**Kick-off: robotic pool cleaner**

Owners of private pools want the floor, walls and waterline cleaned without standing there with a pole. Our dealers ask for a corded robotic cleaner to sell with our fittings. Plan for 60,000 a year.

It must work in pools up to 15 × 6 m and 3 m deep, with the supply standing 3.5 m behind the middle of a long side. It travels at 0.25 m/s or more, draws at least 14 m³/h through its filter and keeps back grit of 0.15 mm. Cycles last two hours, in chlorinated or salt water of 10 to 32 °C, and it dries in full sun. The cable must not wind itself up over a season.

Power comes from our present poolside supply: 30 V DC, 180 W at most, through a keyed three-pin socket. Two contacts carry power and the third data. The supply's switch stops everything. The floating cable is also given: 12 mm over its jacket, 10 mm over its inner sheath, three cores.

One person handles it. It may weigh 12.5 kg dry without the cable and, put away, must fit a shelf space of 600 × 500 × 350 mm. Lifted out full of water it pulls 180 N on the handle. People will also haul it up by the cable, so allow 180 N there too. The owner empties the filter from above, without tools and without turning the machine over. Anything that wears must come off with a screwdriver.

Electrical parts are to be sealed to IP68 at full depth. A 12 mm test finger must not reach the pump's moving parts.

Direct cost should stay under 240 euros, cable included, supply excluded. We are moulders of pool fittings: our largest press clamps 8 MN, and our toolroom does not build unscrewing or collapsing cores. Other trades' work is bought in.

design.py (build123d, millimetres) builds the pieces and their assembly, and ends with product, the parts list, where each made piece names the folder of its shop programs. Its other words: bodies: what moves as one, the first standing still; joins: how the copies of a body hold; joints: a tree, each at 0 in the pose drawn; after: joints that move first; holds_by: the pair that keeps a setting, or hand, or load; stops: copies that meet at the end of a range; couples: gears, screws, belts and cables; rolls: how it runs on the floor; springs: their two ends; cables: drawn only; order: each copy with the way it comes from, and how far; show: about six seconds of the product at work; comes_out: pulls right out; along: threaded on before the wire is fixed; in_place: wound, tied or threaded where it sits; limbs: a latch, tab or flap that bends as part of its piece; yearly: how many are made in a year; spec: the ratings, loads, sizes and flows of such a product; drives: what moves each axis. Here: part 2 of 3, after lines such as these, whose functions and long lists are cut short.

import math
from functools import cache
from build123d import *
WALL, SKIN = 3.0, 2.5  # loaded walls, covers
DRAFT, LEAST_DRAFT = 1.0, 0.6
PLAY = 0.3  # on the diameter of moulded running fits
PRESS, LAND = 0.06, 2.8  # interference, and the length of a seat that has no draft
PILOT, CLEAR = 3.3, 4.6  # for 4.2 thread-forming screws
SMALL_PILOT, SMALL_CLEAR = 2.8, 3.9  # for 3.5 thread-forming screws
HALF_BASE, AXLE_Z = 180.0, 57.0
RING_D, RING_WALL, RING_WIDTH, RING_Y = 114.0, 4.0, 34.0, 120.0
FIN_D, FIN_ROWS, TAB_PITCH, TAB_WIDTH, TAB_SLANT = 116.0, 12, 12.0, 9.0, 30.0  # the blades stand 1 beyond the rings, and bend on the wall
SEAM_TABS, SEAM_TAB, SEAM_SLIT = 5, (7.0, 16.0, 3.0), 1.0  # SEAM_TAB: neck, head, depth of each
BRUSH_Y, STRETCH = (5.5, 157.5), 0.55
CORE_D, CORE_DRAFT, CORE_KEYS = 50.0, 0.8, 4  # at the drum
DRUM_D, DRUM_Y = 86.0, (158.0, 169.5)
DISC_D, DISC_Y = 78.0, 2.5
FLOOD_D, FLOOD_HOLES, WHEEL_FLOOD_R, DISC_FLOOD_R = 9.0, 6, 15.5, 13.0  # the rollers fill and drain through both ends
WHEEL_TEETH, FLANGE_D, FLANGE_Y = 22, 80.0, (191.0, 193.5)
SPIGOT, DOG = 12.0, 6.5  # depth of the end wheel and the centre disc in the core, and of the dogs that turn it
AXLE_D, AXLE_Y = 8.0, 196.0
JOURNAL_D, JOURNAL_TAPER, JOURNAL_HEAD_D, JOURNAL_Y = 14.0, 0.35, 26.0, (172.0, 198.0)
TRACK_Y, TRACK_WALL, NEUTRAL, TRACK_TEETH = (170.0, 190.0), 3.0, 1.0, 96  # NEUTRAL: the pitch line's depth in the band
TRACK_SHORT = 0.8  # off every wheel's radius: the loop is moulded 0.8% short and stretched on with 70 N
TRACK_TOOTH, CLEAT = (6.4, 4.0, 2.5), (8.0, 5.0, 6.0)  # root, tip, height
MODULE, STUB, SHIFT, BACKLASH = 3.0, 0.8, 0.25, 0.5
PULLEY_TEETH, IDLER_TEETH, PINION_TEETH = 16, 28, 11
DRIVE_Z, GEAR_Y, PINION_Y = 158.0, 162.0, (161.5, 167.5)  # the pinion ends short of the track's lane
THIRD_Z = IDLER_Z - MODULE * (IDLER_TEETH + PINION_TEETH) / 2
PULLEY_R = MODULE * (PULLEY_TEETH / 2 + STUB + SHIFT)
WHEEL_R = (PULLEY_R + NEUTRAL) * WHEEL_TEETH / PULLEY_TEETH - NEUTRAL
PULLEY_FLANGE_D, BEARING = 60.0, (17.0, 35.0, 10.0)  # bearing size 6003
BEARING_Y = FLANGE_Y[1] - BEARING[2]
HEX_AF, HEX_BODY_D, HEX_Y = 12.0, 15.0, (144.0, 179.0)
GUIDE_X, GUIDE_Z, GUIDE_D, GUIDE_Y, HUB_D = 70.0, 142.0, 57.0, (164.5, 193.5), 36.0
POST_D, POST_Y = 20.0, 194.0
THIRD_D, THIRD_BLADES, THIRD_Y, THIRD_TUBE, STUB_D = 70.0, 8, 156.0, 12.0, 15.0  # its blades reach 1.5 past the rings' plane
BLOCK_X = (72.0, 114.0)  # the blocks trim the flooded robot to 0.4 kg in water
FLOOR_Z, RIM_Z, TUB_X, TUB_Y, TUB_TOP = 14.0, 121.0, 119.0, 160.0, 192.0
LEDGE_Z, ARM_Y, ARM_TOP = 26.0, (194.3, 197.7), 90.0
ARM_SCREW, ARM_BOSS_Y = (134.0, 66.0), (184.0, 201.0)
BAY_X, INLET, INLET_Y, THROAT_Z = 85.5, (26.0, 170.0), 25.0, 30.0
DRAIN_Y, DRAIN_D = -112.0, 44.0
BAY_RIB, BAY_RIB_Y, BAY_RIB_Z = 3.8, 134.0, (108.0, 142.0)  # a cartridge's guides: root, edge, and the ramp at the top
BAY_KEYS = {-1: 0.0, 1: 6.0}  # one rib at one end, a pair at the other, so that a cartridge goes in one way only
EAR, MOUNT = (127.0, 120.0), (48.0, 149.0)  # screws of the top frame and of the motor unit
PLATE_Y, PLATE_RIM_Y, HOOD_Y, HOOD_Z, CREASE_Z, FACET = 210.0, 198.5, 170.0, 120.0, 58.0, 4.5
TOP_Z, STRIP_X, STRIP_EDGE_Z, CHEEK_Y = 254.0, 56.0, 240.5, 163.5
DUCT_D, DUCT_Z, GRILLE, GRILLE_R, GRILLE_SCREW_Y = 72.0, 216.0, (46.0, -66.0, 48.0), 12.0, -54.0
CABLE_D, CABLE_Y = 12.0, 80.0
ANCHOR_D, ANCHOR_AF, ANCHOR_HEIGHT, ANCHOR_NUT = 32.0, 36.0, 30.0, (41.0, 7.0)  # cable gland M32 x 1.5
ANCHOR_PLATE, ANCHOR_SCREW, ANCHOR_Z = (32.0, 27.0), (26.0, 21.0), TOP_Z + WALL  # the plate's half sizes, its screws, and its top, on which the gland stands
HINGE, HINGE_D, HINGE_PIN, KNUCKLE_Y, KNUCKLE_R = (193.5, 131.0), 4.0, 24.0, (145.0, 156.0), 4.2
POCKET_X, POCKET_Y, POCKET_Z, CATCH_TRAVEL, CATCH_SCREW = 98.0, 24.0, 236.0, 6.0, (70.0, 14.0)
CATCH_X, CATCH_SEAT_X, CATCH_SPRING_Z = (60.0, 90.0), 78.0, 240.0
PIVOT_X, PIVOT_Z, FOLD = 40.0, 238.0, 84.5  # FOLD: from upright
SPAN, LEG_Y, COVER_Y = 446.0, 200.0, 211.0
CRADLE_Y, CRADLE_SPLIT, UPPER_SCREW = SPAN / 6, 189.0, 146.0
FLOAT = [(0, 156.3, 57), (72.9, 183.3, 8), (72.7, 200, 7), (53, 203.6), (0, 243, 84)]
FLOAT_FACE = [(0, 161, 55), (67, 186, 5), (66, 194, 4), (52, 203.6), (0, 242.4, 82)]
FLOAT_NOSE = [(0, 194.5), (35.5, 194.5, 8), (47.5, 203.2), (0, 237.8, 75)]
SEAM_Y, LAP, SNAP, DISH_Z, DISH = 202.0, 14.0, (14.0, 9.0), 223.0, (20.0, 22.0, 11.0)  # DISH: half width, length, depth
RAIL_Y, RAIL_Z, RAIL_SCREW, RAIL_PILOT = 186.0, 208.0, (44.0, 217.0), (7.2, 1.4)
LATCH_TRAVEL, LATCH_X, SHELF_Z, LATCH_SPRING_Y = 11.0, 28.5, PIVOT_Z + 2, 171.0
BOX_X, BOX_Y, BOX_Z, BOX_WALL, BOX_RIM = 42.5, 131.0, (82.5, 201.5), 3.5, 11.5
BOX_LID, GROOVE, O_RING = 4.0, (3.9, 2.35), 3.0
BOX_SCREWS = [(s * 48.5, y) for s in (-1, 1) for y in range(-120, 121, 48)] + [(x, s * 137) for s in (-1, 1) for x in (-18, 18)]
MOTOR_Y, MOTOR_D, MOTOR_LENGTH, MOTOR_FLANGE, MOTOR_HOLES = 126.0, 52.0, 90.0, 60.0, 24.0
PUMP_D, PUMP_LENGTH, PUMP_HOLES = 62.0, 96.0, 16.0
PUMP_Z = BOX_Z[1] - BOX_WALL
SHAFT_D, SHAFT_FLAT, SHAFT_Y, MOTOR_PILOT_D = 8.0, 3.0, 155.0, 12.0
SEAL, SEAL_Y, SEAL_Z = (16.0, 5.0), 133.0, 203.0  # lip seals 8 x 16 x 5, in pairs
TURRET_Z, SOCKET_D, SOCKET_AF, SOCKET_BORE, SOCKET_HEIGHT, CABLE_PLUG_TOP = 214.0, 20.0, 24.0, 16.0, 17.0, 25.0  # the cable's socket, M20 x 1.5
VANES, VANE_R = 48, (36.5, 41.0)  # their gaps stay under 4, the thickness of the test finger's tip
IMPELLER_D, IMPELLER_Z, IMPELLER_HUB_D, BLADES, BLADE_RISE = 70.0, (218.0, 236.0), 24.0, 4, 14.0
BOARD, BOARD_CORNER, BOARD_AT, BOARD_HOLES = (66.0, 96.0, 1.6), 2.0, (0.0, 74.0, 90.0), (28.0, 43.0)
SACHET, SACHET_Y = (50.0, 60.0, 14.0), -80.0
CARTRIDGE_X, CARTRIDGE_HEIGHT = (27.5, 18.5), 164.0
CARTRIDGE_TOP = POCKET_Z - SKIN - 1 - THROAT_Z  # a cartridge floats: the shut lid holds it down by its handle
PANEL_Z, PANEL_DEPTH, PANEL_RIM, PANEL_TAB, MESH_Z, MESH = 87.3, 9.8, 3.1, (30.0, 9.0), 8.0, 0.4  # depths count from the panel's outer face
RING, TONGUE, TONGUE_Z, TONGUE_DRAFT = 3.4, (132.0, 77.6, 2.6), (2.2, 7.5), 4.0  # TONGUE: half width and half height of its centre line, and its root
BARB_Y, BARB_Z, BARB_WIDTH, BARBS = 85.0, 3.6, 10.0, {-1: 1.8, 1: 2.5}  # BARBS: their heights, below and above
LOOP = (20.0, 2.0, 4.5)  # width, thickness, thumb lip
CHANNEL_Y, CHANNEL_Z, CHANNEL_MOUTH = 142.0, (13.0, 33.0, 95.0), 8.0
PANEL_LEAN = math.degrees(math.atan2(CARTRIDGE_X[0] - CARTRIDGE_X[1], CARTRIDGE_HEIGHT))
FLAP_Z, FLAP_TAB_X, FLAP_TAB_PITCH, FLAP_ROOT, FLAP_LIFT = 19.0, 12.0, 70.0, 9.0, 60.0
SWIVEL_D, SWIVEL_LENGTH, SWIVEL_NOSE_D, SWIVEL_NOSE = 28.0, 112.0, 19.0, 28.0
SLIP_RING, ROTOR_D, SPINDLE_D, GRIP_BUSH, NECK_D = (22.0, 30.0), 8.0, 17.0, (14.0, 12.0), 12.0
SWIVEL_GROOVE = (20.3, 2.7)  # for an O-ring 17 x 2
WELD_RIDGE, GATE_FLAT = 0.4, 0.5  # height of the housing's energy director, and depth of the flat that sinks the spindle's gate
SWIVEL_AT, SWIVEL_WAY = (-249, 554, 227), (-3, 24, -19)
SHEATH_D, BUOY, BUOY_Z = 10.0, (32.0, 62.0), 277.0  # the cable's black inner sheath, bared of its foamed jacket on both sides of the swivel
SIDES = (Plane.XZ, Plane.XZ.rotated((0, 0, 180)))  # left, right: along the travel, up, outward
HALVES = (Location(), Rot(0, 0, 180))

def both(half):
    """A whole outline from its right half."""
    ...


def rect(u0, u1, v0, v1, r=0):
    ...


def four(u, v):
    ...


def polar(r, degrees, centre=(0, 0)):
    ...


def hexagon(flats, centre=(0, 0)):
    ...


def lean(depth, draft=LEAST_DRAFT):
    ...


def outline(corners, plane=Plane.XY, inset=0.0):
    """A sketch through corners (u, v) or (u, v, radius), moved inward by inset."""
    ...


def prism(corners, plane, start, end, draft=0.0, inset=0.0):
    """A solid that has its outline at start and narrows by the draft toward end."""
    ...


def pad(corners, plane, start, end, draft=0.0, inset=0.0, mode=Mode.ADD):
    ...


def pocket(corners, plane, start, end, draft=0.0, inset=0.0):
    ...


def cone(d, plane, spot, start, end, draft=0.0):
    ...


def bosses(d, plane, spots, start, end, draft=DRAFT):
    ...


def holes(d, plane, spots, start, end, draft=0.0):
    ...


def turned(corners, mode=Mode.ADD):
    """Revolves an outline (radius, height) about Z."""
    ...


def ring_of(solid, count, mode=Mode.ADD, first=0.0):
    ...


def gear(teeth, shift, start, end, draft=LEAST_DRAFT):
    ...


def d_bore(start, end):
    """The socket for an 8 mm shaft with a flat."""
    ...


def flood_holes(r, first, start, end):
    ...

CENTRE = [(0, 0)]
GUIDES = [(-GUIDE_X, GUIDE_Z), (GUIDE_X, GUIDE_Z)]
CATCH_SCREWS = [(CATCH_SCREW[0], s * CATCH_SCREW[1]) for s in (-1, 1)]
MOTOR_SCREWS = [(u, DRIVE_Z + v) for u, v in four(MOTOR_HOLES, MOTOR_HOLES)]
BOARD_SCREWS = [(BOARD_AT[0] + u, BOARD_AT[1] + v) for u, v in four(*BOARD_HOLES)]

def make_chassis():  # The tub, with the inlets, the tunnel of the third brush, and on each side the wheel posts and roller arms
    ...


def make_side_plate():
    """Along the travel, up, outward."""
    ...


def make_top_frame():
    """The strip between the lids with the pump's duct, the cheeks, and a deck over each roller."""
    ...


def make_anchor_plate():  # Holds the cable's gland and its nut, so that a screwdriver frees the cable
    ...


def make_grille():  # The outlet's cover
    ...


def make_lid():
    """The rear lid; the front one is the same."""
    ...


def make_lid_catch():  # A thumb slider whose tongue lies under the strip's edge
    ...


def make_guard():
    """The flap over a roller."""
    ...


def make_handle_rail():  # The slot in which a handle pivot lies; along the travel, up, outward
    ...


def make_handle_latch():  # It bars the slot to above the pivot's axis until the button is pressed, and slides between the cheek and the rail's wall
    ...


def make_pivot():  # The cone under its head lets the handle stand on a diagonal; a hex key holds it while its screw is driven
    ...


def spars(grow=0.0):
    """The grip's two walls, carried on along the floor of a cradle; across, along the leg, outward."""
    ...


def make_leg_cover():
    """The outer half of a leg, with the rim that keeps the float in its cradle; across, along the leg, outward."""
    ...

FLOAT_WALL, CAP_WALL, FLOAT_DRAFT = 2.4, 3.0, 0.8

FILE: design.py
FLOAT_END, CAP_END = CRADLE_Y + WALL + 0.3, SPAN / 2 - 2.3


def dish(tip, grow):
    return Solid.make_sphere(1).transform_geometry(Matrix([[DISH[0] + grow, 0, 0, 0], [0, DISH[2] + grow, 0, 0], [0, 0, DISH[1] + grow, 0]])).translate((0, DISH_Z, tip))


def float_body(end, nose, inset):
    """A float from its seam to one end, with the nose that fills the cradle's opening, the finger dish and the slots for the spars."""
    way = math.copysign(1, end - SEAM_Y)
    tip, shrunk = end + way * 2.3, lean(end - SEAM_Y, 0.5)
    with BuildPart() as body:
        pad(both(FLOAT), Plane.XY, SEAM_Y, end - way * inset, FLOAT_DRAFT, inset)
        pad(both(nose), Plane.XY, end - way * (inset + 1), tip - way * inset, inset=inset + shrunk / 2)
        add(dish(tip, inset), mode=Mode.SUBTRACT)
        if way < 0:
            add(spars(inset + 0.5), mode=Mode.SUBTRACT)
    return body.part


SNAPS = [rect(s * SNAP[0] - 3.5, s * SNAP[0] + 3.5, SEAM_Y - SNAP[1] - 3, SEAM_Y - SNAP[1]) for s in (-1, 1)]
FROM_ABOVE = Plane((0, 0, 0), (1, 0, 0), (0, -1, 0))


def make_float():
    with BuildPart() as shell:
        add(float_body(FLOAT_END, FLOAT_NOSE, 0))
        add(float_body(FLOAT_END, FLOAT_NOSE, FLOAT_WALL), mode=Mode.SUBTRACT)
        pocket(both(FLOAT), Plane.XY, SEAM_Y, SEAM_Y - LAP - 0.3, FLOAT_DRAFT, FLOAT_WALL / 2)
        for window in SNAPS:
            pocket(window, FROM_ABOVE, -230, -205)
    return shell.part


def make_float_cap():
    with BuildPart() as cap:
        add(float_body(CAP_END, FLOAT_FACE, 0))
        pad(both(FLOAT), Plane.XY, SEAM_Y, SEAM_Y - LAP, FLOAT_DRAFT, FLOAT_WALL / 2 + 0.1)
        with BuildPart():  # barbs
            for window in SNAPS:
                pad(window, FROM_ABOVE, -230, -205, inset=0.2)
            pad(both(FLOAT), Plane.XY, SEAM_Y - SNAP[1], SEAM_Y - SNAP[1] - 3, 14, FLOAT_WALL / 2 - 0.5, Mode.INTERSECT)
        add(float_body(CAP_END, FLOAT_FACE, CAP_WALL), mode=Mode.SUBTRACT)
        pocket(both(FLOAT), Plane.XY, SEAM_Y, SEAM_Y - LAP, -FLOAT_DRAFT, CAP_WALL)
    return cap.part


def make_float_foam():  # Fills shell and cap, so that the float lifts the same wet or dry
    waist = SEAM_Y - LAP - 0.5
    with BuildPart() as foam:
        pad(both(FLOAT), Plane.XY, waist, FLOAT_END + FLOAT_WALL + 0.2, FLOAT_DRAFT, FLOAT_WALL + lean(LAP, FLOAT_DRAFT) - 0.1)
        pad(both(FLOAT), Plane.XY, waist, CAP_END - CAP_WALL - 0.2, FLOAT_DRAFT, CAP_WALL)
        add([dish(FLOAT_END - 2.3, CAP_WALL), dish(CAP_END + 2.3, CAP_WALL + 0.5), *spars(FLOAT_WALL + 0.7)], mode=Mode.SUBTRACT)
    return foam.part


def track_line(short=0.0):
    """The track's pitch line, clockwise from the top of the drive pulley."""
    wheels = [((0, DRIVE_Z), PULLEY_R + NEUTRAL), (GUIDES[1], NEUTRAL - GUIDE_D / 2 - CLEAT[2] - TRACK_WALL), ((HALF_BASE, AXLE_Z), WHEEL_R + NEUTRAL),
        ((-HALF_BASE, AXLE_Z), WHEEL_R + NEUTRAL)]
    wheels = [(centre, r - math.copysign(short, r)) for centre, r in wheels]
    normals = [90.0] + [90 + math.degrees(math.atan2(b[1] - a[1], b[0] - a[0]) - math.asin((ra - rb) / math.dist(a, b))) for (a, ra), (b, rb) in zip(wheels, wheels[1:])]
    normals[-1] = -90.0

    def line(out):
        edges = []
        for k, (centre, r) in enumerate(wheels[:3]):
            arc = [polar(r + out, a, centre) for a in (normals[k], (normals[k] + normals[k + 1]) / 2, normals[k + 1])]
            edges += [Edge.make_three_point_arc(*arc), Edge.make_line(arc[2], polar(wheels[k + 1][1] + out, normals[k + 1], wheels[k + 1][0]) if k < 2 else (0, arc[2][1]))]
        return Wire(edges)

    return line


TRACK_PITCH = 2 * track_line()(0).length / TRACK_TEETH
WHEEL_PHASE = math.degrees((-HALF_BASE % TRACK_PITCH) / (WHEEL_R + NEUTRAL))  # a groove's angle past the bottom of the wheel


def make_track():
    """Teeth inside, a cleat over every second one outside."""
    line = track_line(TRACK_SHORT)
    inside, outside, pitch = line(-NEUTRAL), line(TRACK_WALL - NEUTRAL), line(0)
    with BuildPart() as track:
        with BuildSketch():
            for edge, mode in ((outside, Mode.ADD), (inside, Mode.SUBTRACT)):
                add(Face(Wire([*edge.edges(), *edge.mirror(Plane.YZ).edges()])), mode=mode)
            lugs = []
            for k in range(TRACK_TEETH // 2 + 1):
                share = 2 * k / TRACK_TEETH
                for s in (1, -1)[:1 + (0 < share < 1)]:
                    at, along = pitch.position_at(share), pitch.tangent_at(share)
                    spot = Plane((s * at.X, at.Y), (along.X, s * along.Y), (0, 0, 1))
                    lugs.append(outline(both([(TRACK_TOOTH[1] / 2, -NEUTRAL - TRACK_TOOTH[2]), (TRACK_TOOTH[0] / 2 + 0.5, 0)]), spot))
                    if k % 2 == 0:
                        lugs.append(outline(both([(CLEAT[0] / 2, 1), (CLEAT[1] / 2, TRACK_WALL - NEUTRAL + CLEAT[2], 1)]), spot))
            add(lugs)
        extrude(amount=TRACK_Y[1] - TRACK_Y[0], dir=(0, 0, 1))
    return track.part


def make_drive_pulley():  # Its teeth drive the track and the large wheel
    web, seat = BEARING_Y - 1.5, BEARING[1] / 2 - PRESS
    with BuildPart() as pulley:
        gear(PULLEY_TEETH, SHIFT, FLANGE_Y[0], GEAR_Y)
        turned([(0, FLANGE_Y[0]), (PULLEY_FLANGE_D / 2, FLANGE_Y[0]), (PULLEY_FLANGE_D / 2, FLANGE_Y[1], 1), (0, FLANGE_Y[1])])
        turned([(0, web), (seat - 2, web), (seat - 2, BEARING_Y), (seat + 1.3, BEARING_Y), (seat + 1.5, FLANGE_Y[1]), (0, FLANGE_Y[1])], Mode.SUBTRACT)
        rib = Solid.make_loft([outline([(seat, -half), (seat + 1.8, -half - 0.8), (seat + 1.8, half + 0.8), (seat, half)], Plane.XY.offset(y)).outer_wire()
            for y, half in ((BEARING_Y, 0.45), (FLANGE_Y[1] - 0.5, 0.25))], ruled=True)
        ring_of(rib, PULLEY_TEETH // 2, first=180 / PULLEY_TEETH)  # crush ribs for the bearing
        holes(seat * 2 + 4, Plane.XY, CENTRE, FLANGE_Y[1], FLANGE_Y[1] - 1.5, 55)
        holes(38, Plane.XY, CENTRE, GEAR_Y, web - SKIN, DRAFT)
        bosses(HEX_AF + 6, Plane.XY, CENTRE, GEAR_Y, web - 1, -DRAFT)
        ring_of(prism(rect(8, 20, -1, 1), Plane.XY, web - 1, GEAR_Y + 1, LEAST_DRAFT), 8)
        pocket(hexagon(HEX_AF + 0.2), Plane.XY, web - SKIN, GEAR_Y, -LEAST_DRAFT)
        holes(HEX_BODY_D - 0.2, Plane.XY, CENTRE, GEAR_Y, GEAR_Y + 1, 55)
    return pulley.part


HEX_SHOULDER, HEX_SOCKET = GEAR_Y - 0.3, (2 * SHAFT_FLAT + 0.2, SHAFT_D + 0.2, 1.3)  # the socket takes both flats of the shaft: width, length, corner
HEX_BLANK = [(0, HEX_Y[0] + 1.5), (SHAFT_FLAT, HEX_Y[0] + 1.5), (SHAFT_FLAT + 1.5, HEX_Y[0]), (HEX_BODY_D / 2 - 0.4, HEX_Y[0]), (HEX_BODY_D / 2, HEX_Y[0] + 0.4),
    (HEX_BODY_D / 2, HEX_SHOULDER), (7, HEX_SHOULDER), (7, HEX_Y[1] - 1.6), (5.4, HEX_Y[1]), (0, HEX_Y[1])]


def make_hex_pin():  # Couples a gearmotor's shaft to its pulley
    u, v, corner = HEX_SOCKET
    with BuildPart() as pin:
        turned(HEX_BLANK)
        with BuildPart(mode=Mode.SUBTRACT):
            bosses(HEX_BODY_D, Plane.XY, CENTRE, HEX_SHOULDER, HEX_Y[1], 0)
            pocket(hexagon(HEX_AF), Plane.XY, HEX_SHOULDER, HEX_Y[1])
        pocket(rect(-u / 2, u / 2, -v / 2, v / 2, corner), Plane.XY, HEX_Y[0], SHAFT_Y + 0.2)
    return pin.part


IDLER_WEB_Y = 176.0


def make_large_wheel():  # The idler between the left pulley and the third brush
    rim = MODULE * IDLER_TEETH - 12
    with BuildPart() as wheel:
        for end in (GEAR_Y, TRACK_Y[1]):
            gear(IDLER_TEETH, -SHIFT, IDLER_WEB_Y, end)
        for end, tip in ((GEAR_Y, GEAR_Y), (TRACK_Y[1], TRACK_Y[1] + 1.2)):
            web = IDLER_WEB_Y + math.copysign(1.2, end - IDLER_WEB_Y)
            holes(rim, Plane.XY, CENTRE, end, web, 1.2)
            bosses(POST_D + 6, Plane.XY, CENTRE, IDLER_WEB_Y, tip, 1.2)
            ring_of(prism(rect(POST_D / 2 + 1, rim / 2 + 1, -1, 1), Plane.XY, IDLER_WEB_Y, (end * 7 + IDLER_WEB_Y) / 8, LEAST_DRAFT), 10)
        holes(POST_D + PLAY, Plane.XY, CENTRE, GEAR_Y, POST_Y, LEAST_DRAFT)
    return wheel.part


def brush_stub():
    """The journal and the square plug that both ends of the third brush have."""
    half = THIRD_TUBE / 2 - 1 + PRESS / 2
    plug = rect(-half, half, -half, half, 1)
    bosses(STUB_D, Plane.XY, CENTRE, GEAR_Y + 1, THIRD_Y)
    pad(plug, Plane.XY, THIRD_Y, THIRD_Y - LAND)
    pad(plug, Plane.XY, THIRD_Y - LAND, THIRD_Y - 10, 1.5)
    holes(7, Plane.XY, CENTRE, THIRD_Y - 10, TRACK_Y[0] - 3.3, DRAFT)


def make_brush_pinion():
    with BuildPart() as pinion:
        gear(PINION_TEETH, SHIFT, *PINION_Y, 0)
        holes(24, Plane.XY, CENTRE, PINION_Y[1], GEAR_Y + 2.5, DRAFT)
        bosses(11, Plane.XY, CENTRE, GEAR_Y, TRACK_Y[0] - 1)
        brush_stub()
    return pinion.part


def make_brush_journal():
    with BuildPart() as journal:
        bosses(STUB_D + 7, Plane.XY, CENTRE, GEAR_Y - 0.5, GEAR_Y + 2, 0)
        bosses(11, Plane.XY, CENTRE, GEAR_Y, TRACK_Y[0] - 1)
        brush_stub()
    return journal.part


def make_brush_tube():
    half = THIRD_TUBE / 2
    with BuildPart() as tube:
        pad(rect(-half, half, -half, half, 1.5), Plane.XY, -THIRD_Y, THIRD_Y)
        pocket(rect(-half, half, -half, half, 1.5), Plane.XY, -THIRD_Y, THIRD_Y, inset=1)
    return tube.part


def make_third_brush():  # One of its two sleeves, with slit blades
    half, length, slits = THIRD_TUBE / 2 - 0.1, THIRD_Y - 1, 12
    with BuildPart() as brush:
        bosses(22, Plane.XY, CENTRE, 0, length, 0)
        blade = prism([(9, -1.1), (THIRD_D / 2, -0.5), (THIRD_D / 2, 0.5), (9, 1.1)], Plane.XY, 0, length)
        blade -= [prism(rect(THIRD_D / 2 - 12, THIRD_D, -2, 2), Plane.XY, k * length / slits - 0.8, k * length / slits + 0.8) for k in range(1, slits)]
        ring_of(blade, THIRD_BLADES)
        pocket(rect(-half, half, -half, half, 1.5), Plane.XY, 0, length)
    return brush.part


def make_guide_wheel():
    (a, b), r, bore = GUIDE_Y, GUIDE_D / 2, (HUB_D + 0.5) / 2
    middle, d = (a + b) / 2, lean((b - a) / 2)
    with BuildPart() as wheel:
        turned([(bore + d, a), (bore + SKIN, a), (bore + SKIN + d, middle - 1.2), (r - SKIN - d, middle - 1.2), (r - SKIN, a), (r - d, a, 0.8), (r, middle),
            (r - d, b, 0.8), (r - SKIN, b),
                (r - SKIN - d, middle + 1.2), (bore + SKIN + d, middle + 1.2), (bore + SKIN, b), (bore + d, b), (bore, middle)])
    return wheel.part


def make_guide_hub():
    r, top = HUB_D / 2, GUIDE_Y[1] + 0.3
    with BuildPart() as hub:
        turned([(5.2, TUB_Y), (r - lean(top - TUB_Y), TUB_Y, 1), (r, top), (r + 5, top), (r + 5, top + SKIN, 0.8), (r - SKIN, top + SKIN, 0.6),
            (r - SKIN - lean(top - TUB_Y), TUB_Y + SKIN, 1), (5.2, TUB_Y + SKIN)])
        for u, v in ((14.1, 1.3), (1.3, 14.1)):
            pocket(rect(-u, u, -v, v), Plane.XY, TUB_Y, TUB_Y + 4)
    return hub.part


def make_buoyancy_block():  # Fills the pocket inside the track
    half = (BLOCK_X[1] - BLOCK_X[0]) / 2
    with BuildPart() as block:
        pad(rect(-half, half, LEDGE_Z + 3.6, ARM_SCREW[1] - 6.5, 3), Plane.XY, TUB_Y, PLATE_Y - 8.2, DRAFT)
    return block.part


def core_r(y):
    return CORE_D / 2 + (y - DRUM_Y[0]) * lean(1, CORE_DRAFT)


def core_keys(grow, mode):
    ends = [outline(rect(core_r(y) - 1, core_r(y) + 1 + grow, -half - grow, half + grow), Plane.XY.offset(y)).outer_wire()
        for y, half in ((BRUSH_Y[0], 0.8), (DRUM_Y[0], 2.6))]
    ring_of(Solid.make_loft(ends, ruled=True), CORE_KEYS, mode)


def make_roller_core():
    """A keyed tube with the drum that guides the track's inner edge."""
    (a, b), tip, r = DRUM_Y, BRUSH_Y[0], DRUM_D / 2
    inner = lambda y: core_r(y) - SKIN
    with BuildPart() as core:
        turned([(inner(tip + SPIGOT) + lean(SPIGOT, DRAFT), tip), (core_r(tip), tip), (core_r(a), a), (r - 0.2, a, 2), (r, b), (r - SKIN, b), (r - SKIN - 0.2, a + SKIN),
            (CORE_D / 2, a + SKIN), (CORE_D / 2 - 0.15, b),
                (inner(b), b, 0.5), (inner(tip + SPIGOT), tip + SPIGOT)])
        core_keys(0, Mode.ADD)
        ring_of(prism(rect(inner(a) - 2, CORE_D / 2 + 2, -1.35, 1.35), Plane.XY, b, b - DOG - 0.5, DRAFT), CORE_KEYS, Mode.SUBTRACT)  # notches for the end wheel's dogs
    return core.part


def make_end_wheel():
    """The toothed, flanged wheel that carries the track."""
    (a, b), foot, root, bore = FLANGE_Y, DRUM_Y[1], WHEEL_R - 3, (JOURNAL_D + PLAY) / 2
    spigot, nose = (core_r(y) - SKIN + PRESS / 2 for y in (foot, foot - SPIGOT + 1))
    with BuildPart() as wheel:
        turned([(bore, b + 0.4), (bore + SKIN, b + 0.4), (bore + SKIN, b), (FLANGE_D / 2, b, 1), (FLANGE_D / 2, a), (WHEEL_R, a), (WHEEL_R - 0.35, foot),
            (root - 1.7, foot), (root - 2.1, a),
                (spigot + 1.2, a), (spigot + 0.8, foot), (spigot, foot), (nose, foot - SPIGOT + 1), (nose - 0.6, foot - SPIGOT), (nose - 1.6, foot - SPIGOT),
                    (spigot - 2.3, a),
                (bore + SKIN, a), (bore + SKIN - 0.35, JOURNAL_Y[0]), (bore - JOURNAL_TAPER, JOURNAL_Y[0])])
        ring_of(prism([(root, -2.3), (WHEEL_R + 1, -4.1), (WHEEL_R + 1, 4.1), (root, 2.3)], Plane.XY, a, foot, -LEAST_DRAFT), WHEEL_TEETH, Mode.SUBTRACT)
        ring_of(prism(rect(spigot - 1, spigot + 3, -1.5, 1.5), Plane.XY, a, foot - DOG, LEAST_DRAFT), CORE_KEYS)
        ring_of(prism(rect(bore + 1.5, root - 1, -0.9, 0.9), Plane.XY, a, JOURNAL_Y[0] + 2, LEAST_DRAFT), FLOOD_HOLES, first=15)
        flood_holes(WHEEL_FLOOD_R, 15 + 180 / FLOOD_HOLES, a, b)
    return wheel.part


def make_centre_disc():
    """Ends a roller half and runs on the axle."""
    a, b, bore, spigot = DISC_Y, BRUSH_Y[0], (AXLE_D + PLAY) / 2, core_r(BRUSH_Y[0] + SPIGOT) - SKIN + PRESS / 2
    with BuildPart() as disc:
        turned([(bore, a - 0.7), (bore + 3, a - 0.7), (bore + 3, a), (DISC_D / 2, a, 1), (DISC_D / 2, b), (spigot + lean(SPIGOT, DRAFT), b),
            (spigot + lean(3, DRAFT), b + SPIGOT - 3), (spigot - 0.6, b + SPIGOT - 2),
                (spigot - 1.9, b + SPIGOT - 2), (spigot - 2.1, b), (bore + SKIN + 0.2, b), (bore + SKIN, b + SPIGOT), (bore + 0.7, b + SPIGOT),
                    (bore + 0.2, b + SPIGOT - 0.5), (bore, a - 0.7 + LAND)])
        flood_holes(DISC_FLOOD_R, 15, a, b)
    return disc.part


def brush_seam():
    """The slit between the mat's two edges, whose T-shaped tabs button into each other."""
    (a, b), (neck, head, depth) = BRUSH_Y, SEAM_TAB
    tab = [(-depth, -neck / 2), (0, -neck / 2), (0, -head / 2), (depth, -head / 2), (depth, head / 2), (0, head / 2), (0, neck / 2), (-depth, neck / 2)]
    edge = [(-20, a - 5), (-depth, a - 5), *[(u, a + (b - a) * (k + 0.5) / SEAM_TABS + v) for k in range(SEAM_TABS) for u, v in tab], (-depth, b + 5), (-20, b + 5)]
    across = Plane((0, 0.7, 0), (0, 1, 0), (1, 0, 0))
    slit = prism(edge, across, 18, 30, inset=-SEAM_SLIT / 2) - prism(edge, across, 18, 30, inset=SEAM_SLIT / 2)
    return (slit & prism(rect(-5, 5, a - 1, b + 1), across, 18, 30)).rotate(Axis.Z, 180 / FIN_ROWS)


def make_brush():
    (a, b), tip, seat = BRUSH_Y, FIN_D / 2, RING_D / 2 - RING_WALL + 1.2
    root, band = core_r(a) + 1.5, (RING_Y - RING_WIDTH / 2 - 0.5, RING_Y + RING_WIDTH / 2 + 0.5)
    with BuildPart() as brush:
        turned([(0, a), (core_r(a) + 2.2, a), (core_r(b) + 2.2, b), (0, b)])
        blade = prism([(root, -1.2), (tip, -0.6), (tip, 0.6), (root, 1.2)], Plane.XY, a, b) - prism(rect(seat, tip + 1, -2, 2), Plane.XY, *band)
        ring_of(blade, FIN_ROWS)
        tabs = []
        for k in range(int((b - a) / TAB_PITCH)):
            y = a + TAB_PITCH * (k + 0.8)
            foot = Plane((0, 0, y), (0, math.cos(math.radians(TAB_SLANT)), math.sin(math.radians(TAB_SLANT))), (1, 0, 0))
            tabs.append(prism(rect(-TAB_WIDTH / 2, TAB_WIDTH / 2, -1.1, 1.1), foot, root - 1, seat - 0.2 if band[0] - 3 < y < band[1] + 3 else RING_D / 2 - 0.4, 0.8))
        add([tab.rotate(Axis.Z, (k + 0.5) * 360 / FIN_ROWS) for k in range(1, FIN_ROWS) for tab in tabs])
        add(brush_seam(), mode=Mode.SUBTRACT)
        turned([(0, a), (core_r(a) - STRETCH, a), (core_r(b) - STRETCH, b), (0, b)], Mode.SUBTRACT)
        core_keys(0.05, Mode.SUBTRACT)
    return brush.part


def make_climbing_ring():
    with BuildPart() as ring:
        turned(rect(RING_D / 2 - RING_WALL, RING_D / 2, -RING_WIDTH / 2, RING_WIDTH / 2, 1.5))
    return ring.part


def make_rod(d, length):
    with BuildPart() as rod:
        Cylinder(d / 2, length)
        chamfer(rod.edges().filter_by(GeomType.CIRCLE), 0.5)
    return rod.part


def make_axle():
    return make_rod(AXLE_D, 2 * AXLE_Y)


def make_hinge_pin():
    return make_rod(HINGE_D, HINGE_PIN)


def make_journal():  # Caps the axle's end; the end wheel turns on it
    (a, b), r, bore = JOURNAL_Y, JOURNAL_D / 2, (AXLE_D + 0.2) / 2
    with BuildPart() as journal:
        turned([(bore + 0.8, a), (r - 1, a), (r - JOURNAL_TAPER - 0.02, a + 0.6), (r, b - LAND), (r, b), (JOURNAL_HEAD_D / 2, b), (JOURNAL_HEAD_D / 2, b + SKIN, 1),
            (2.5, b + SKIN), (2.5, AXLE_Y), (bore, AXLE_Y),
                (bore, AXLE_Y - LAND), (bore + 0.25, a + 0.6)])
    return journal.part


def make_drain_valve():  # A rubber umbrella that opens when the robot is lifted out
    with BuildPart() as valve:
        turned([(0, -2), (8, -2), (DRAIN_D / 2 + 4, -1), (DRAIN_D / 2 + 4, 0), (2.4, 0), (2.4, WALL), (3.3, WALL), (3.3, WALL + 0.6), (1.5, WALL + 5), (0, WALL + 5)])
    return valve.part


def box_outline(inset=0.0):
    return rect(inset - BOX_X, BOX_X - inset, inset - BOX_Y, BOX_Y - inset, 9 - inset)


def make_motor_box():  # Open below
    foot, top = BOX_Z
    with BuildPart() as box:
        pad(box_outline(), Plane.XY, foot, top, LEAST_DRAFT)
        fillet(box.faces().sort_by(Axis.Z)[-1].edges(), 5)
        pad(box_outline(-BOX_RIM), Plane.XY, foot, foot + 4, DRAFT)
        bosses(7.5, Plane.XY, BOX_SCREWS, foot, foot + 12)
        pad(hexagon(SOCKET_AF + 2 * BOX_WALL + 0.8, (0, CABLE_Y)), Plane.XY, top - 1, TURRET_Z, DRAFT)
        ring_of(prism(rect(*VANE_R, -0.8, 0.8), Plane.XY, top - 4, DUCT_Z - 0.6, LEAST_DRAFT), VANES, first=180 / VANES)  # keep fingers out of the duct
        bosses(SEAL[0] + 7, Plane.XY, CENTRE, top - 1, SEAL_Z + 2 * SEAL[1])
        with BuildPart(mode=Mode.SUBTRACT) as room:
            pad(box_outline(BOX_WALL), Plane.XY, foot, PUMP_Z, LEAST_DRAFT)
            fillet(room.faces().sort_by(Axis.Z)[-1].edges(), 1.5)
            for side in SIDES:
                for s, t in four(1, 1):  # ribs without draft, on either side of the screws, seat the gearmotors square
                    pocket(rect(s * (MOTOR_HOLES + t * 2.4), s * (MOTOR_HOLES + t * 3.8), DRIVE_Z - MOTOR_HOLES - 3, PUMP_Z), side, MOTOR_Y, BOX_Y)
        pocket(hexagon(SOCKET_AF + 0.8, (0, CABLE_Y)), Plane.XY, PUMP_Z, TURRET_Z - BOX_WALL, DRAFT)  # holds the socket's nut while the socket is tightened
        holes(SOCKET_D + 0.3, Plane.XY, [(0, CABLE_Y)], PUMP_Z, TURRET_Z)
        holes(SMALL_PILOT, Plane.XY, BOX_SCREWS, foot, foot + 10.5)
        holes(4.3, Plane.XY, four(PUMP_HOLES, PUMP_HOLES), PUMP_Z, top)
        for side in SIDES:
            bosses(SEAL[0] + 7, side, [(0, DRIVE_Z)], BOX_Y - 2, SEAL_Y + 2 * SEAL[1])
            bosses(11, side, MOTOR_SCREWS, BOX_Y - 2, BOX_Y - 0.3, 0)
            holes(4.3, side, MOTOR_SCREWS, MOTOR_Y - 1, BOX_Y)
        for plane, spot, seat in ((Plane.XY, CENTRE, SEAL_Z), *[(side, [(0, DRIVE_Z)], SEAL_Y) for side in SIDES]):
            holes(MOTOR_PILOT_D + 0.1, plane, spot, seat - 8, seat)
            holes(SEAL[0], plane, spot, seat, seat + 2 * SEAL[1])
            holes(SEAL[0] + 1, plane, spot, seat + 2 * SEAL[1], seat + 2 * SEAL[1] - 0.7, 45)
    return box.part


GROOVE_INSET = BOX_WALL / 2 - 0.3


def make_box_lid():  # With the seal's groove, the board's bosses and the four feet of the motor unit
    top, foot = BOX_Z[0], BOX_Z[0] - BOX_LID
    with BuildPart() as lid:
        pad(box_outline(-BOX_RIM), Plane.XY, top, foot, DRAFT)
        for x, y in four(*MOUNT):
            pad(rect(x - 5.5, x + 5.5, y - math.copysign(22, y), y + math.copysign(5.5, y), 5), Plane.XY, top, foot, DRAFT)
        with BuildPart(mode=Mode.SUBTRACT):
            pad(box_outline(GROOVE_INSET - GROOVE[0] / 2), Plane.XY, top, top - GROOVE[1])
            pocket(box_outline(GROOVE_INSET + GROOVE[0] / 2), Plane.XY, top, top - GROOVE[1])
        with BuildPart():  # a spigot and ribs against the water's pressure
            pad(box_outline(BOX_WALL + 0.3), Plane.XY, top, top + 4, 2)
            pocket(box_outline(BOX_WALL + 2.5), Plane.XY, top, top + 4, -DRAFT)
        for y in (-112, -48, -16, 16, 58, 90):
            pad(rect(BOX_WALL + 1 - BOX_X, BOX_X - BOX_WALL - 1, y - 1.1, y + 1.1), Plane.XY, top, top + 3.5, DRAFT)
        bosses(6.2, Plane.XY, BOARD_SCREWS, BOARD_AT[2], top, -DRAFT)
        holes(2.3, Plane.XY, BOARD_SCREWS, BOARD_AT[2], top - 1.2)
        holes(SMALL_CLEAR, Plane.XY, BOX_SCREWS, foot, top)
        holes(CLEAR, Plane.XY, four(*MOUNT), foot, top)
    return lid.part


def blade_section(r, below=0.0):
    """A blade's chord at radius r; with below, the room from its middle down."""
    half, middle = 0.72 * r, sum(IMPELLER_Z) / 2
    rise = -BLADE_RISE / 2 * (0.6 + 0.4 * r / (IMPELLER_D / 2))
    lower, upper = (below, 0) if below else (1.4, 1.4)
    return outline([(-half, middle - rise - lower), (half, middle + rise - lower), (half, middle + rise + upper), (-half, middle - rise + upper)],
        Plane.YZ.offset(r)).outer_wire()


BLADE_STATIONS = (7.0, 14.0, 24.0, 36.0)


def under_blade():
    return Solid.make_loft([blade_section(station, 30) for station in BLADE_STATIONS])


def make_impeller():  # An axial propeller; turning counterclockwise from above, it lifts the water and tightens its screw
    (foot, top), r = IMPELLER_Z, IMPELLER_HUB_D / 2
    with BuildPart() as impeller:
        ring_of(Solid.make_loft([blade_section(station) for station in BLADE_STATIONS]) & cone(IMPELLER_D, Plane.XY, (0, 0), foot - 5, top + 5), BLADES)
        with BuildPart():  # under the blades the hub's draft runs the other way
            turned([(0, foot), (r + 0.3, foot), (r, top, 2), (0, top)])
            ring_of(under_blade() - cone(IMPELLER_HUB_D - 0.8, Plane.XY, (0, 0), foot, top, -DRAFT), BLADES, Mode.SUBTRACT)
        turned([(6.6, foot), (r - 2.3, foot), (r - 2.6, top - SKIN), (6.9, top - SKIN)], Mode.SUBTRACT)
        add(d_bore(foot, top - WALL), mode=Mode.SUBTRACT)
        holes(SHAFT_D + 1.4, Plane.XY, CENTRE, foot, foot + 0.7, 45)
        holes(4.3, Plane.XY, CENTRE, foot, top)
    return impeller.part


def make_board():
    with BuildPart() as board:
        pad(rect(-BOARD[0] / 2, BOARD[0] / 2, -BOARD[1] / 2, BOARD[1] / 2, BOARD_CORNER), Plane.XY, 0, BOARD[2])
        holes(3.2, Plane.XY, four(*BOARD_HOLES), 0, BOARD[2])
    return board.part


def cartridge_half(z):
    return CARTRIDGE_X[0] - (CARTRIDGE_X[0] - CARTRIDGE_X[1]) * z / CARTRIDGE_HEIGHT


PANEL_SEAT = Location((cartridge_half(PANEL_Z), 0, PANEL_Z), (0, -PANEL_LEAN, 0)) * Plane((0, 0, 0), (0, -1, 0), (-1, 0, 0)).location
TONGUE_LINE = rect(-TONGUE[0], TONGUE[0], -TONGUE[1], TONGUE[1], 5)


def on_panel(v, depth):
    """Where a place on a panel lies in the cartridge."""
    return (PANEL_SEAT * Pos(0, v, depth)).position


CARTRIDGE_RING = rect(-TONGUE[0], TONGUE[0], on_panel(-TONGUE[1], TONGUE_Z[1]).Z, on_panel(TONGUE[1], TONGUE_Z[1]).Z, 5)
CATCHES = {t: on_panel(t * (TONGUE[1] + PANEL_RIM + 0.2), BARB_Z) for t in (-1, 1)}  # where a loop lies behind a barb, below and above
THROAT = rect(-INLET[0] / 2, INLET[0] / 2, INLET_Y - INLET[1] / 2, INLET_Y + INLET[1] / 2, 3)
THROAT_PLUG = both([(0, THROAT[0][1] + 0.2), (INLET[0] / 2, THROAT[0][1] + 0.4, 3), (INLET[0] / 2, THROAT[2][1] - 0.4, 3), (0, THROAT[2][1] - 0.2)])
FLAP_TABS = [INLET_Y + k * FLAP_TAB_PITCH for k in (-1, 0, 1)]


def tongue(play, depth):
    """The wedge-shaped edge of the cartridge that lies in a panel's groove all round."""
    tip = TONGUE[2] / 2 - lean(TONGUE_Z[1] - TONGUE_Z[0], TONGUE_DRAFT) + play
    return prism(TONGUE_LINE, Plane.XY, TONGUE_Z[0], depth, -TONGUE_DRAFT, -tip) - prism(TONGUE_LINE, Plane.XY, TONGUE_Z[0], depth, TONGUE_DRAFT, tip)


def loop_window(t, s, y):
    return rect(s * (CATCHES[t].X + 0.1), s * (CATCHES[t].X - 8), y - BARB_WIDTH / 2 - 0.5, y + BARB_WIDTH / 2 + 0.5, 0.5)

def channel(s, grow):
    """The groove in one end of a cartridge that slides down the bay's rib, seen from that end."""
    half = lambda z: BAY_KEYS[s] + BAY_RIB / 2 - lean(THROAT_Z + z - FLOOR_Z - 2) + PLAY + grow
    return both([(BAY_KEYS[s] + CHANNEL_MOUTH + grow, CHANNEL_Z[0]), *[(half(z), z) for z in CHANNEL_Z[1:]]])


def make_cartridge():  # An A-shaped frame for two panels, whose throat plugs into an inlet
    floor, roof, wall = CARTRIDGE_RING[0][1], CARTRIDGE_RING[2][1], TONGUE[0] + RING / 2
    shoulder = both([(on_panel(v, TONGUE_Z[1]).X, on_panel(v, TONGUE_Z[1]).Z) for v in (-PANEL_Z, PANEL_Z)])
    with BuildPart() as frame:
        for s in (-1, 1):
            pad(CARTRIDGE_RING, Plane.YZ, 0, s * CARTRIDGE_X[0], LEAST_DRAFT, -RING / 2)
            pocket(CARTRIDGE_RING, Plane.YZ, 0, s * CARTRIDGE_X[0], -LEAST_DRAFT, RING / 2)
        pad(shoulder, Plane.XZ, -TUB_Y, TUB_Y, mode=Mode.INTERSECT)
        add([half * PANEL_SEAT * tongue(0, TONGUE_Z[1] + 0.5) for half in HALVES])
        for t, catch in CATCHES.items():  # a sprung loop for each barb: thumb lips lift the upper ones off, and the panel swings out of the lower ones
            reach, back = cartridge_half(catch.Z), catch.Z + t * LOOP[1]
            for y in (-BARB_Y, BARB_Y):
                pad(rect(y - LOOP[0] / 2, y + LOOP[0] / 2, roof if t > 0 else floor, back - t * 0.5), Plane.YZ, -1.4, 1.4)
                for s in (-1, 1):
                    pad(rect(y - LOOP[0] / 2, y + LOOP[0] / 2, catch.Z - t * lean(reach), back), Plane.YZ, 0, s * reach, LEAST_DRAFT)
                    if t > 0:
                        pad(rect(s * (reach - 2), s * reach, y - LOOP[0] / 2 + 0.5, y + LOOP[0] / 2 - 0.5), Plane.XY, back - 1, back + LOOP[2], 3)
                    pocket(loop_window(t, s, y), Plane.XY, catch.Z - t * 0.5, back + t)
        for s in (-1, 1):
            with BuildPart():
                pad(channel(s, 2.2), Plane.XZ, -s * TONGUE[0], -s * CHANNEL_Y)
                with BuildPart(mode=Mode.SUBTRACT):
                    pad(channel(s, 0), Plane.XZ, -s * TONGUE[0], -s * CHANNEL_Y)
                    pocket([(0, 0), (s * (wall + 0.1), 0), (s * (wall + 0.1 + lean(CARTRIDGE_HEIGHT)), CARTRIDGE_HEIGHT), (0, CARTRIDGE_HEIGHT)], Plane.YZ, -30, 30)
        pad(THROAT_PLUG, Plane.XY, FLAP_Z, -6, inset=0.2)
        pad(THROAT_PLUG, Plane.XY, -6, -8, 20, 0.2)
        pad(THROAT_PLUG, Plane.XY, 0, 2, inset=-SKIN)
        pocket(THROAT_PLUG, Plane.XY, -8, FLAP_Z, DRAFT, 2.2)
        for y in FLAP_TABS:
            pad([(y + u, FLAP_Z + v) for u, v in both([(0, -1), (3, -1), (3, 1.1), (4.5, 1.1), (4.5, 2), (2.5, 4.5), (0, 4.5)])], Plane.YZ, FLAP_TAB_X - 1, FLAP_TAB_X + 0.8)
        pad(both([(0, roof), (44, roof), (36, CARTRIDGE_TOP, 8), (0, CARTRIDGE_TOP)]), Plane.YZ, -1.4, 1.4)
        pocket(rect(-28, 28, roof + WALL, CARTRIDGE_TOP - 8, 4), Plane.YZ, -2, 2)
    return frame.part


def make_filter_mesh():
    with BuildPart() as mesh:
        pad(TONGUE_LINE, Plane.XY, MESH_Z, MESH_Z + MESH, inset=4.5)
    return mesh.part


def panel_frame():
    """A grooved rim and a star of deep ribs, on which the flow lays the mesh."""
    u, v, rim = TONGUE[0] - 3, TONGUE[1] - 3, TONGUE[1] + PANEL_RIM
    with BuildPart() as frame:
        for end in (0, TONGUE_Z[1] - 0.5):
            pad(TONGUE_LINE, Plane.XY, BARB_Z, end, DRAFT, -PANEL_RIM)
        add(tongue(0.03, TONGUE_Z[1]), mode=Mode.SUBTRACT)
        pad(TONGUE_LINE, Plane.XY, TONGUE_Z[1] - 0.5, PANEL_DEPTH, DRAFT, 2.1)
        pocket(TONGUE_LINE, Plane.XY, MESH_Z - SKIN, 0, -DRAFT, 3.5)
        for end in (0, PANEL_DEPTH):
            pocket(TONGUE_LINE, Plane.XY, MESH_Z + MESH / 2, end, -DRAFT, 8)
        with BuildPart():
            for x, y in ((u, 0), (0, v), (u, v), (u, -v)):
                length = math.hypot(x, y) + 2
                pad(rect(-length, length, -WALL / 2, WALL / 2), Plane.XY.rotated((0, 0, math.degrees(math.atan2(y, x)))), MESH_Z + MESH / 2, 0, DRAFT)
            pad(TONGUE_LINE, Plane.XY, 0, PANEL_DEPTH, inset=2.6, mode=Mode.INTERSECT)
        for s, height in BARBS.items():
            for x in (-BARB_Y, BARB_Y):
                barb = [(rim - 1, BARB_Z), (rim + height, BARB_Z), (rim + height, BARB_Z + 0.5), (rim - 0.3, TONGUE_Z[1] - 0.5), (rim - 1, TONGUE_Z[1] - 0.5)]
                pad([(s * y, z) for y, z in barb], Plane.YZ, x - BARB_WIDTH / 2, x + BARB_WIDTH / 2)
        pad([(-PANEL_TAB[0] / 2, rim - 1), (PANEL_TAB[0] / 2, rim - 1), (PANEL_TAB[0] / 2, rim + PANEL_TAB[1], 4), (-PANEL_TAB[0] / 2, rim + PANEL_TAB[1], 4)], Plane.XY,
            BARB_Z, BARB_Z - SKIN)  # the pull tab
    return frame.part


def make_filter_panel():  # Moulded onto its mesh; its outer face is z = 0
    with BuildPart() as panel:
        add(panel_frame())
        add(make_filter_mesh(), mode=Mode.SUBTRACT)
    return panel.part


FLAP = rect(-INLET[0] / 2 - 1, INLET[0] / 2 + 4, INLET_Y - INLET[1] / 2 - 1, INLET_Y + INLET[1] / 2 + 1, 3)
FLAP_SLOTS = [rect(FLAP_TAB_X - 2, FLAP_TAB_X + 1.2, y - 3.1, y + 3.1, 0.5) for y in FLAP_TABS]


def make_inlet_flap():  # Lifts with the flow and keeps the dirt in when the pump stops
    with BuildPart() as flap:
        pad(FLAP, Plane.XY, 0, 1)
        for slot in FLAP_SLOTS:
            pocket(slot, Plane.XY, 0, 1)
    return flap.part


SWIVEL_BORE = SWIVEL_D / 2 - SKIN
SLIP_RING_Z = SWIVEL_LENGTH - 44


def make_swivel_housing():
    r, nose, top = SWIVEL_D / 2, SWIVEL_NOSE_D / 2, SWIVEL_LENGTH
    d = lean(top, 0.7)
    with BuildPart() as housing:
        turned([(GRIP_BUSH[0] / 2, -14), (nose - 0.3, -14, 1), (nose, 0), (r - d, 0, 3), (r, top), (SWIVEL_BORE, top), (SLIP_RING[0] / 2 + 0.04, SLIP_RING_Z + LAND),
                (SLIP_RING[0] / 2 + 0.04, SLIP_RING_Z), (SWIVEL_BORE - 1.1, SLIP_RING_Z), (SWIVEL_BORE - 1.9, SKIN, 1), (NECK_D / 2, SKIN),
                    (NECK_D / 2 + 0.1, GRIP_BUSH[1] - 14), (GRIP_BUSH[0] / 2 - 0.25, GRIP_BUSH[1] - 14)])
        seam = r - SKIN / 2
        turned([(seam - WELD_RIDGE, top), (seam + WELD_RIDGE, top), (seam, top + WELD_RIDGE)])  # melts into the cap in the ultrasonic weld
    return housing.part


def make_swivel_cap():
    r, bore, top = SWIVEL_D / 2, (SPINDLE_D + PLAY) / 2, SWIVEL_LENGTH
    with BuildPart() as cap:
        turned([(r + 0.2, top - 8), (r + 2.2, top - 8), (r + 2, top + 3, 2), (bore + 3, top + 3), (bore + 2.8, top + 10, 1), (bore + 0.1, top + 10),
            (bore, top + SWIVEL_GROOVE[1]), (SWIVEL_GROOVE[0] / 2, top + SWIVEL_GROOVE[1]), (SWIVEL_GROOVE[0] / 2, top, 0.4), (r + 0.05, top)])
    return cap.part


SPINDLE_RING_Z, ROTOR_END = SWIVEL_LENGTH + SWIVEL_GROOVE[1] / 2, SLIP_RING_Z + SLIP_RING[1] + 10
SPINDLE_Z = (SLIP_RING_Z + SLIP_RING[1] + 0.2, SWIVEL_LENGTH + SWIVEL_NOSE + 3)  # its foot stops on the slip ring's case
SPINDLE_ROOM = [(NECK_D / 2 + 0.9, SPINDLE_Z[0]), (NECK_D / 2 + 0.4, SPINDLE_Z[1] - WALL), (NECK_D / 2 - 0.4, SPINDLE_Z[1] - WALL), (NECK_D / 2 - 0.4, SPINDLE_Z[1])]


def make_swivel_spindle():
    """Turns with the cable from the supply. The resin on the cable wedges in its tapered bore; its flange passes the pull to the cap and shuts the seal's groove."""
    r, top, flange = SPINDLE_D / 2, SWIVEL_LENGTH, SWIVEL_BORE - 0.3
    with BuildPart() as spindle:
        turned([(r, SPINDLE_Z[0]), (r + 0.2, top - 2.7), (flange, top - 2.7), (flange, top - 0.2), (r, top - 0.2), (r, top - 0.2 + LAND),
            (r - lean(SWIVEL_NOSE, 0.8), SPINDLE_Z[1], 1.5), *SPINDLE_ROOM[::-1]])
        pocket(rect(flange - GATE_FLAT, SWIVEL_BORE, -r, r), Plane.XY, top - 2.7, top)
    return spindle.part


def make_swivel_potting():  # Injected through the neck once the slip ring is in; seals the stator's splices and grips 70 of the sheath
    with BuildPart() as potting:
        turned([(SHEATH_D / 2, GRIP_BUSH[1] - 14), (NECK_D / 2 + 0.08, GRIP_BUSH[1] - 14), (NECK_D / 2 - 0.02, SKIN + 0.02), (SWIVEL_BORE - 1.92, SKIN + 0.02, 1),
            (SWIVEL_BORE - 1.12, SLIP_RING_Z), (SHEATH_D / 2, SLIP_RING_Z)])
    return potting.part


def make_spindle_potting():  # Seals the rotor's splices, holds the rotor and grips 35 of the sheath
    with BuildPart() as potting:
        turned([*[(r - 0.02, z) for r, z in SPINDLE_ROOM], (SHEATH_D / 2, SPINDLE_Z[1]), (SHEATH_D / 2, ROTOR_END), (ROTOR_D / 2 + 0.02, ROTOR_END), (ROTOR_D / 2 + 0.02, SPINDLE_Z[0])])
    return potting.part


def make_cable_float():
    """Its tapered bore wedges on the end of the foamed jacket; sheath and cores run through it uncut."""
    with BuildPart() as buoy:
        with BuildSketch(Plane.XZ):
            Ellipse(BUOY[0] / 2, BUOY[1] / 2 + 5)
            Rectangle(BUOY[0], BUOY[1], mode=Mode.INTERSECT)
            split(bisect_by=Plane.YZ.offset(SHEATH_D / 2 + 0.05))
        revolve(axis=Axis.Z)
        holes(CABLE_D, Plane.XY, CENTRE, BUOY[1] / 2, 0, LEAST_DRAFT)
    return buoy.part


SPRINGS = {"Latch spring": (8.0, 0.7, SHELF_Z - WALL - RAIL_Z - SKIN - 0.1), "Catch spring": (6.0, 0.6, POCKET_X - CATCH_SEAT_X)}  # outside, wire, fitted length


def make_tube(bore, d, length):
    with BuildPart() as tube:
        turned(rect(bore / 2, d / 2, 0, length))
    return tube.part


def make_spring(name):
    d, wire, length = SPRINGS[name]
    return make_tube(d - 2 * wire, d, length)


# Bought parts
def make_screw(d, length, head, height, point):
    """A pan head screw with a cross recess."""
    with BuildPart() as screw:
        turned([(0, -length), (0.1 * d if point else 0.39 * d, -length), (d / 2, -length + (0.8 if point else 0.12) * d), (d / 2, 0), (head / 2, 0),
            (head / 2, height, height * 0.55), (0, height)])
        for u, v in ((0.5, 0.11), (0.11, 0.5)):
            pocket(rect(-u * d, u * d, -v * d, v * d), Plane.XY, height, height * 0.45)
    return screw.part


def make_gearmotor():  # Its front face is z = 0
    half = MOTOR_FLANGE / 2
    with BuildPart() as motor:
        pad(rect(-half, half, -half, half, 5), Plane.XY, 0, -7)
        turned([(0, 5), (MOTOR_PILOT_D / 2 - 0.5, 5), (MOTOR_PILOT_D / 2, 4.5), (MOTOR_PILOT_D / 2, -7), (MOTOR_D / 2, -7), (MOTOR_D / 2, -36), (MOTOR_D / 2 - 1, -36),
            (MOTOR_D / 2 - 1, -78), (MOTOR_D / 2 - 3, -78),
                (MOTOR_D / 2 - 3, -MOTOR_LENGTH, 2), (0, -MOTOR_LENGTH)])
        holes(4, Plane.XY, four(MOTOR_HOLES, MOTOR_HOLES), 0, -7)
        holes(SHAFT_D + 0.04, Plane.XY, CENTRE, 5, -24)
    return motor.part


def make_motor_shaft(inside, outside, flat, sides, tapped):
    with BuildPart() as shaft:
        turned([(0, -inside), (SHAFT_D / 2, -inside), (SHAFT_D / 2, outside - 0.5), (SHAFT_D / 2 - 0.5, outside), (0, outside)])
        ring_of(prism(rect(SHAFT_FLAT, SHAFT_D, -SHAFT_D, SHAFT_D), Plane.XY, outside, outside - flat), sides, Mode.SUBTRACT)
        if tapped:
            holes(4, Plane.XY, CENTRE, outside, outside - tapped)
    return shaft.part


def make_pump_motor():  # Its front face is z = 0
    r = PUMP_D / 2
    with BuildPart() as motor:
        turned([(0, 4), (MOTOR_PILOT_D / 2 - 0.5, 4), (MOTOR_PILOT_D / 2, 3.5), (MOTOR_PILOT_D / 2, 0), (r, 0, 2), (r, 12 - PUMP_LENGTH), (r - 1, 12 - PUMP_LENGTH),
            (r - 1, 4 - PUMP_LENGTH, 2), (11, 4 - PUMP_LENGTH), (11, -PUMP_LENGTH, 1), (0, -PUMP_LENGTH)])
        ring_of(prism(rect(14, r + 3, -5, 5), Plane.XY, 1 - PUMP_LENGTH, 10 - PUMP_LENGTH), 2)  # brush holders
        holes(4, Plane.XY, four(PUMP_HOLES, PUMP_HOLES), 0, -8)
        holes(SHAFT_D + 0.04, Plane.XY, CENTRE, 4, 10 - PUMP_LENGTH)
    return motor.part


def make_shaft_seal():
    r, width = (SEAL[0] + 0.25) / 2, SEAL[1]  # its rubber case is made over size
    with BuildPart() as seal:
        turned([(r, 0), (r, width), (r - 1.2, width), (r - 1.2, 1.2), (5.4, 1.2), (5.4, width - 0.6), (SHAFT_D / 2 + 0.6, width - 0.6), (SHAFT_D / 2 - 0.1, width - 1.6),
            (SHAFT_D / 2 + 0.5, 0)])
    return seal.part


def make_box_seal():
    with BuildPart() as seal:
        with BuildSketch(Plane.XZ):
            with Locations((BOX_X - GROOVE_INSET, 0)):
                Circle(O_RING / 2)
        sweep(path=outline(box_outline(GROOVE_INSET)).outer_wire())
    return seal.part


def make_o_ring(bore, cord):
    with BuildPart() as ring:
        Torus((bore + cord) / 2, cord / 2)
    return ring.part


def make_cable_socket():  # Its pins are potted, so the motor unit is tight with the plug out
    with BuildPart() as socket:
        pad(hexagon(SOCKET_AF), Plane.XY, 0, 4)
        turned([(0, -10), (SOCKET_D / 2, -10), (SOCKET_D / 2, 0), (SOCKET_D / 2 + 1, 0), (SOCKET_D / 2 + 1, SOCKET_HEIGHT), (0, SOCKET_HEIGHT)])
        turned([(0, 1), (SOCKET_BORE / 2, 1), (SOCKET_BORE / 2, SOCKET_HEIGHT - 1.5), (SOCKET_BORE / 2 + 0.8, SOCKET_HEIGHT), (0, SOCKET_HEIGHT)], Mode.SUBTRACT)
        pad(rect(SOCKET_BORE / 2 - 1.5, SOCKET_BORE / 2 + 1, -1, 1), Plane.XY, 1, 5)  # the key
    return socket.part


def make_cable_plug():  # Seals in the socket's bore and may slide 4 in it, so that only the anchor takes the cable's pull
    r = SOCKET_BORE / 2 + 0.15
    with BuildPart() as plug:
        turned([(0, 1.5), (r - 0.8, 1.5), (r, 3), (r, SOCKET_HEIGHT), (r + 3, SOCKET_HEIGHT), (r + 3, CABLE_PLUG_TOP, 3), (0, CABLE_PLUG_TOP)])
        pocket(rect(r - 1.8, r + 1, -1.2, 1.2), Plane.XY, 1, 5.5)
    return plug.part


def make_cable_anchor():
    r = ANCHOR_AF / 2
    with BuildPart() as gland:
        pad(hexagon(ANCHOR_AF), Plane.XY, 0, 4)
        turned([(0, -10), (ANCHOR_D / 2, -10), (ANCHOR_D / 2, 6), (r, 6), (r, ANCHOR_HEIGHT, 10), (0, ANCHOR_HEIGHT)])
        holes(CABLE_D, Plane.XY, CENTRE, -10, ANCHOR_HEIGHT)
    return gland.part


def make_lock_nut(d, flats, height):
    with BuildPart() as nut:
        pad(hexagon(flats), Plane.XY, 0, -height)
        holes(d, Plane.XY, CENTRE, 0, -height)
    return nut.part


def make_sachet():
    with BuildPart() as sachet:
        Box(*SACHET, align=(Align.CENTER, Align.CENTER, Align.MIN))
        fillet(sachet.edges(), 5)
    return sachet.part


def make_slip_ring_rotor():
    return make_tube(0, ROTOR_D, SLIP_RING[1])


def make_plug():  # Goes into the poolside supply
    with BuildPart() as plug:
        turned([(0, 0), (8, 0), (11, 22), (11, 36), (16, 36, 1), (16, 54, 1), (12, 54), (12, 42), (0, 42)])
        bosses(2.5, Plane.XY, [polar(5, 120 * k) for k in range(3)], 42, 52, 0)
    return plug.part


def on_side(k, x, z, y=0.0, turn=0.0):
    """On the left (0) or right (1) side, with the piece's Z outward."""
    return SIDES[k].location * Location((x, z, y), (0, 0, turn))


def along(at, way):
    return Plane(at, z_dir=way).location


ROBOT, DOWN = Rot(0, 0, 90), Rot(180, 0, 0)
HANDLE = Location((-PIVOT_X, 0, PIVOT_Z), (0, -FOLD, 0))
LEGS = [HANDLE * side.location for side in SIDES]
ROLLERS = [on_side(k, s * HALF_BASE, AXLE_Z, 0, s * WHEEL_PHASE - 90) for k in (0, 1) for s in (-1, 1)]  # left front, left rear, right rear, right front
GUIDE_WHEELS = [on_side(k, *spot) for k in (0, 1) for spot in GUIDES]
DRIVES = [on_side(k, 0, DRIVE_Z) for k in (0, 1)]
ENDS = HALVES[::-1]  # front, rear
BAYS = [end * Pos(BAY_X, 0, THROAT_Z) for end in ENDS]
PANELS = [bay * half * PANEL_SEAT for bay in BAYS for half in HALVES]
THIRD = [on_side(k, 0, THIRD_Z, 0, s * 2 * 360 / PINION_TEETH - 90) for k, s in enumerate((1, -1))]
SWIVEL = along(SWIVEL_AT, SWIVEL_WAY)
MOTOR_SEATS = [on_side(k, *spot, BOX_Y - 0.3) for k in (0, 1) for spot in MOTOR_SCREWS] + [Pos(*spot, BOX_Z[1]) for spot in four(PUMP_HOLES, PUMP_HOLES)]
CATCH_SEATS = [end * Pos(*spot, POCKET_Z - SKIN - 0.2) * DOWN for end in ENDS for spot in CATCH_SCREWS]
PIVOT_SEATS = [leg * Pos(0, 0, COVER_Y + SKIN + 0.3) for leg in LEGS]
WASHER, SEAL_WASHER = 0.8, 1.0

if __name__ == "__main__":
    lid, catch, guard, hinge_pin, plate, rail, latch, pivot = make_lid(), make_lid_catch(), make_guard(), make_hinge_pin(), make_side_plate(), make_handle_rail(), make_handle_latch(), make_pivot()
    leg_cover, float_shell, float_cap, float_foam = make_leg_cover(), make_float(), make_float_cap(), make_float_foam()
    track, pulley, hex_pin, guide_wheel, guide_hub, block = make_track(), make_drive_pulley(), make_hex_pin(), make_guide_wheel(), make_guide_hub(), make_buoyancy_block()
    core, end_wheel, disc, brush, ring, axle, journal = make_roller_core(), make_end_wheel(), make_centre_disc(), make_brush(), make_climbing_ring(), make_axle(), make_journal()
    third_brush, valve, cartridge, panel, mesh, flap = make_third_brush(), make_drain_valve(), make_cartridge(), make_filter_panel(), make_filter_mesh(), make_inlet_flap()
    gearmotor, drive_shaft, seal = make_gearmotor(), make_motor_shaft(23.9, SHAFT_Y - MOTOR_Y, SHAFT_Y - HEX_Y[0] + 0.5, 2, 0), make_shaft_seal()
    inner_ring, outer_ring = make_tube(BEARING[0], 22.8, BEARING[2]), make_tube(22.9, *BEARING[1:])
    latch_spring, catch_spring = make_spring("Latch spring"), make_spring("Catch spring")
    large_screw, box_screw, small_screw = make_screw(4.2, 16, 8, 3.4, True), make_screw(3.5, 13, 6.6, 2.9, True), make_screw(3.5, 9.5, 6.6, 2.9, True)
    board_screw, motor_screw = make_screw(2.9, 9.5, 5.5, 2.4, True), make_screw(4, 12, 8, 3.1, False)
    washer, seal_washer = make_tube(4.3, 9, WASHER), make_tube(4, 9, SEAL_WASHER)
    assembly = Compound(children=[
        Location() * make_chassis(),  # Chassis-1
        Location() * make_top_frame(),  # Top frame-1
        Location() * make_grille(),  # Grille-1
        Location() * make_anchor_plate(),  # Anchor plate-1
        Pos(0, CABLE_Y, ANCHOR_Z) * make_cable_anchor(),  # Cable anchor-1
        Pos(0, CABLE_Y, TOP_Z) * make_lock_nut(ANCHOR_D, *ANCHOR_NUT),  # Anchor nut-1
        *[side.location * plate for side in SIDES],  # Side plate
        *[end * lid for end in ENDS],  # Lid
        *[end * catch for end in ENDS],  # Lid catch
        *[end * along((CATCH_SEAT_X, 0, CATCH_SPRING_Z), (1, 0, 0)) * catch_spring for end in ENDS],  # Catch spring
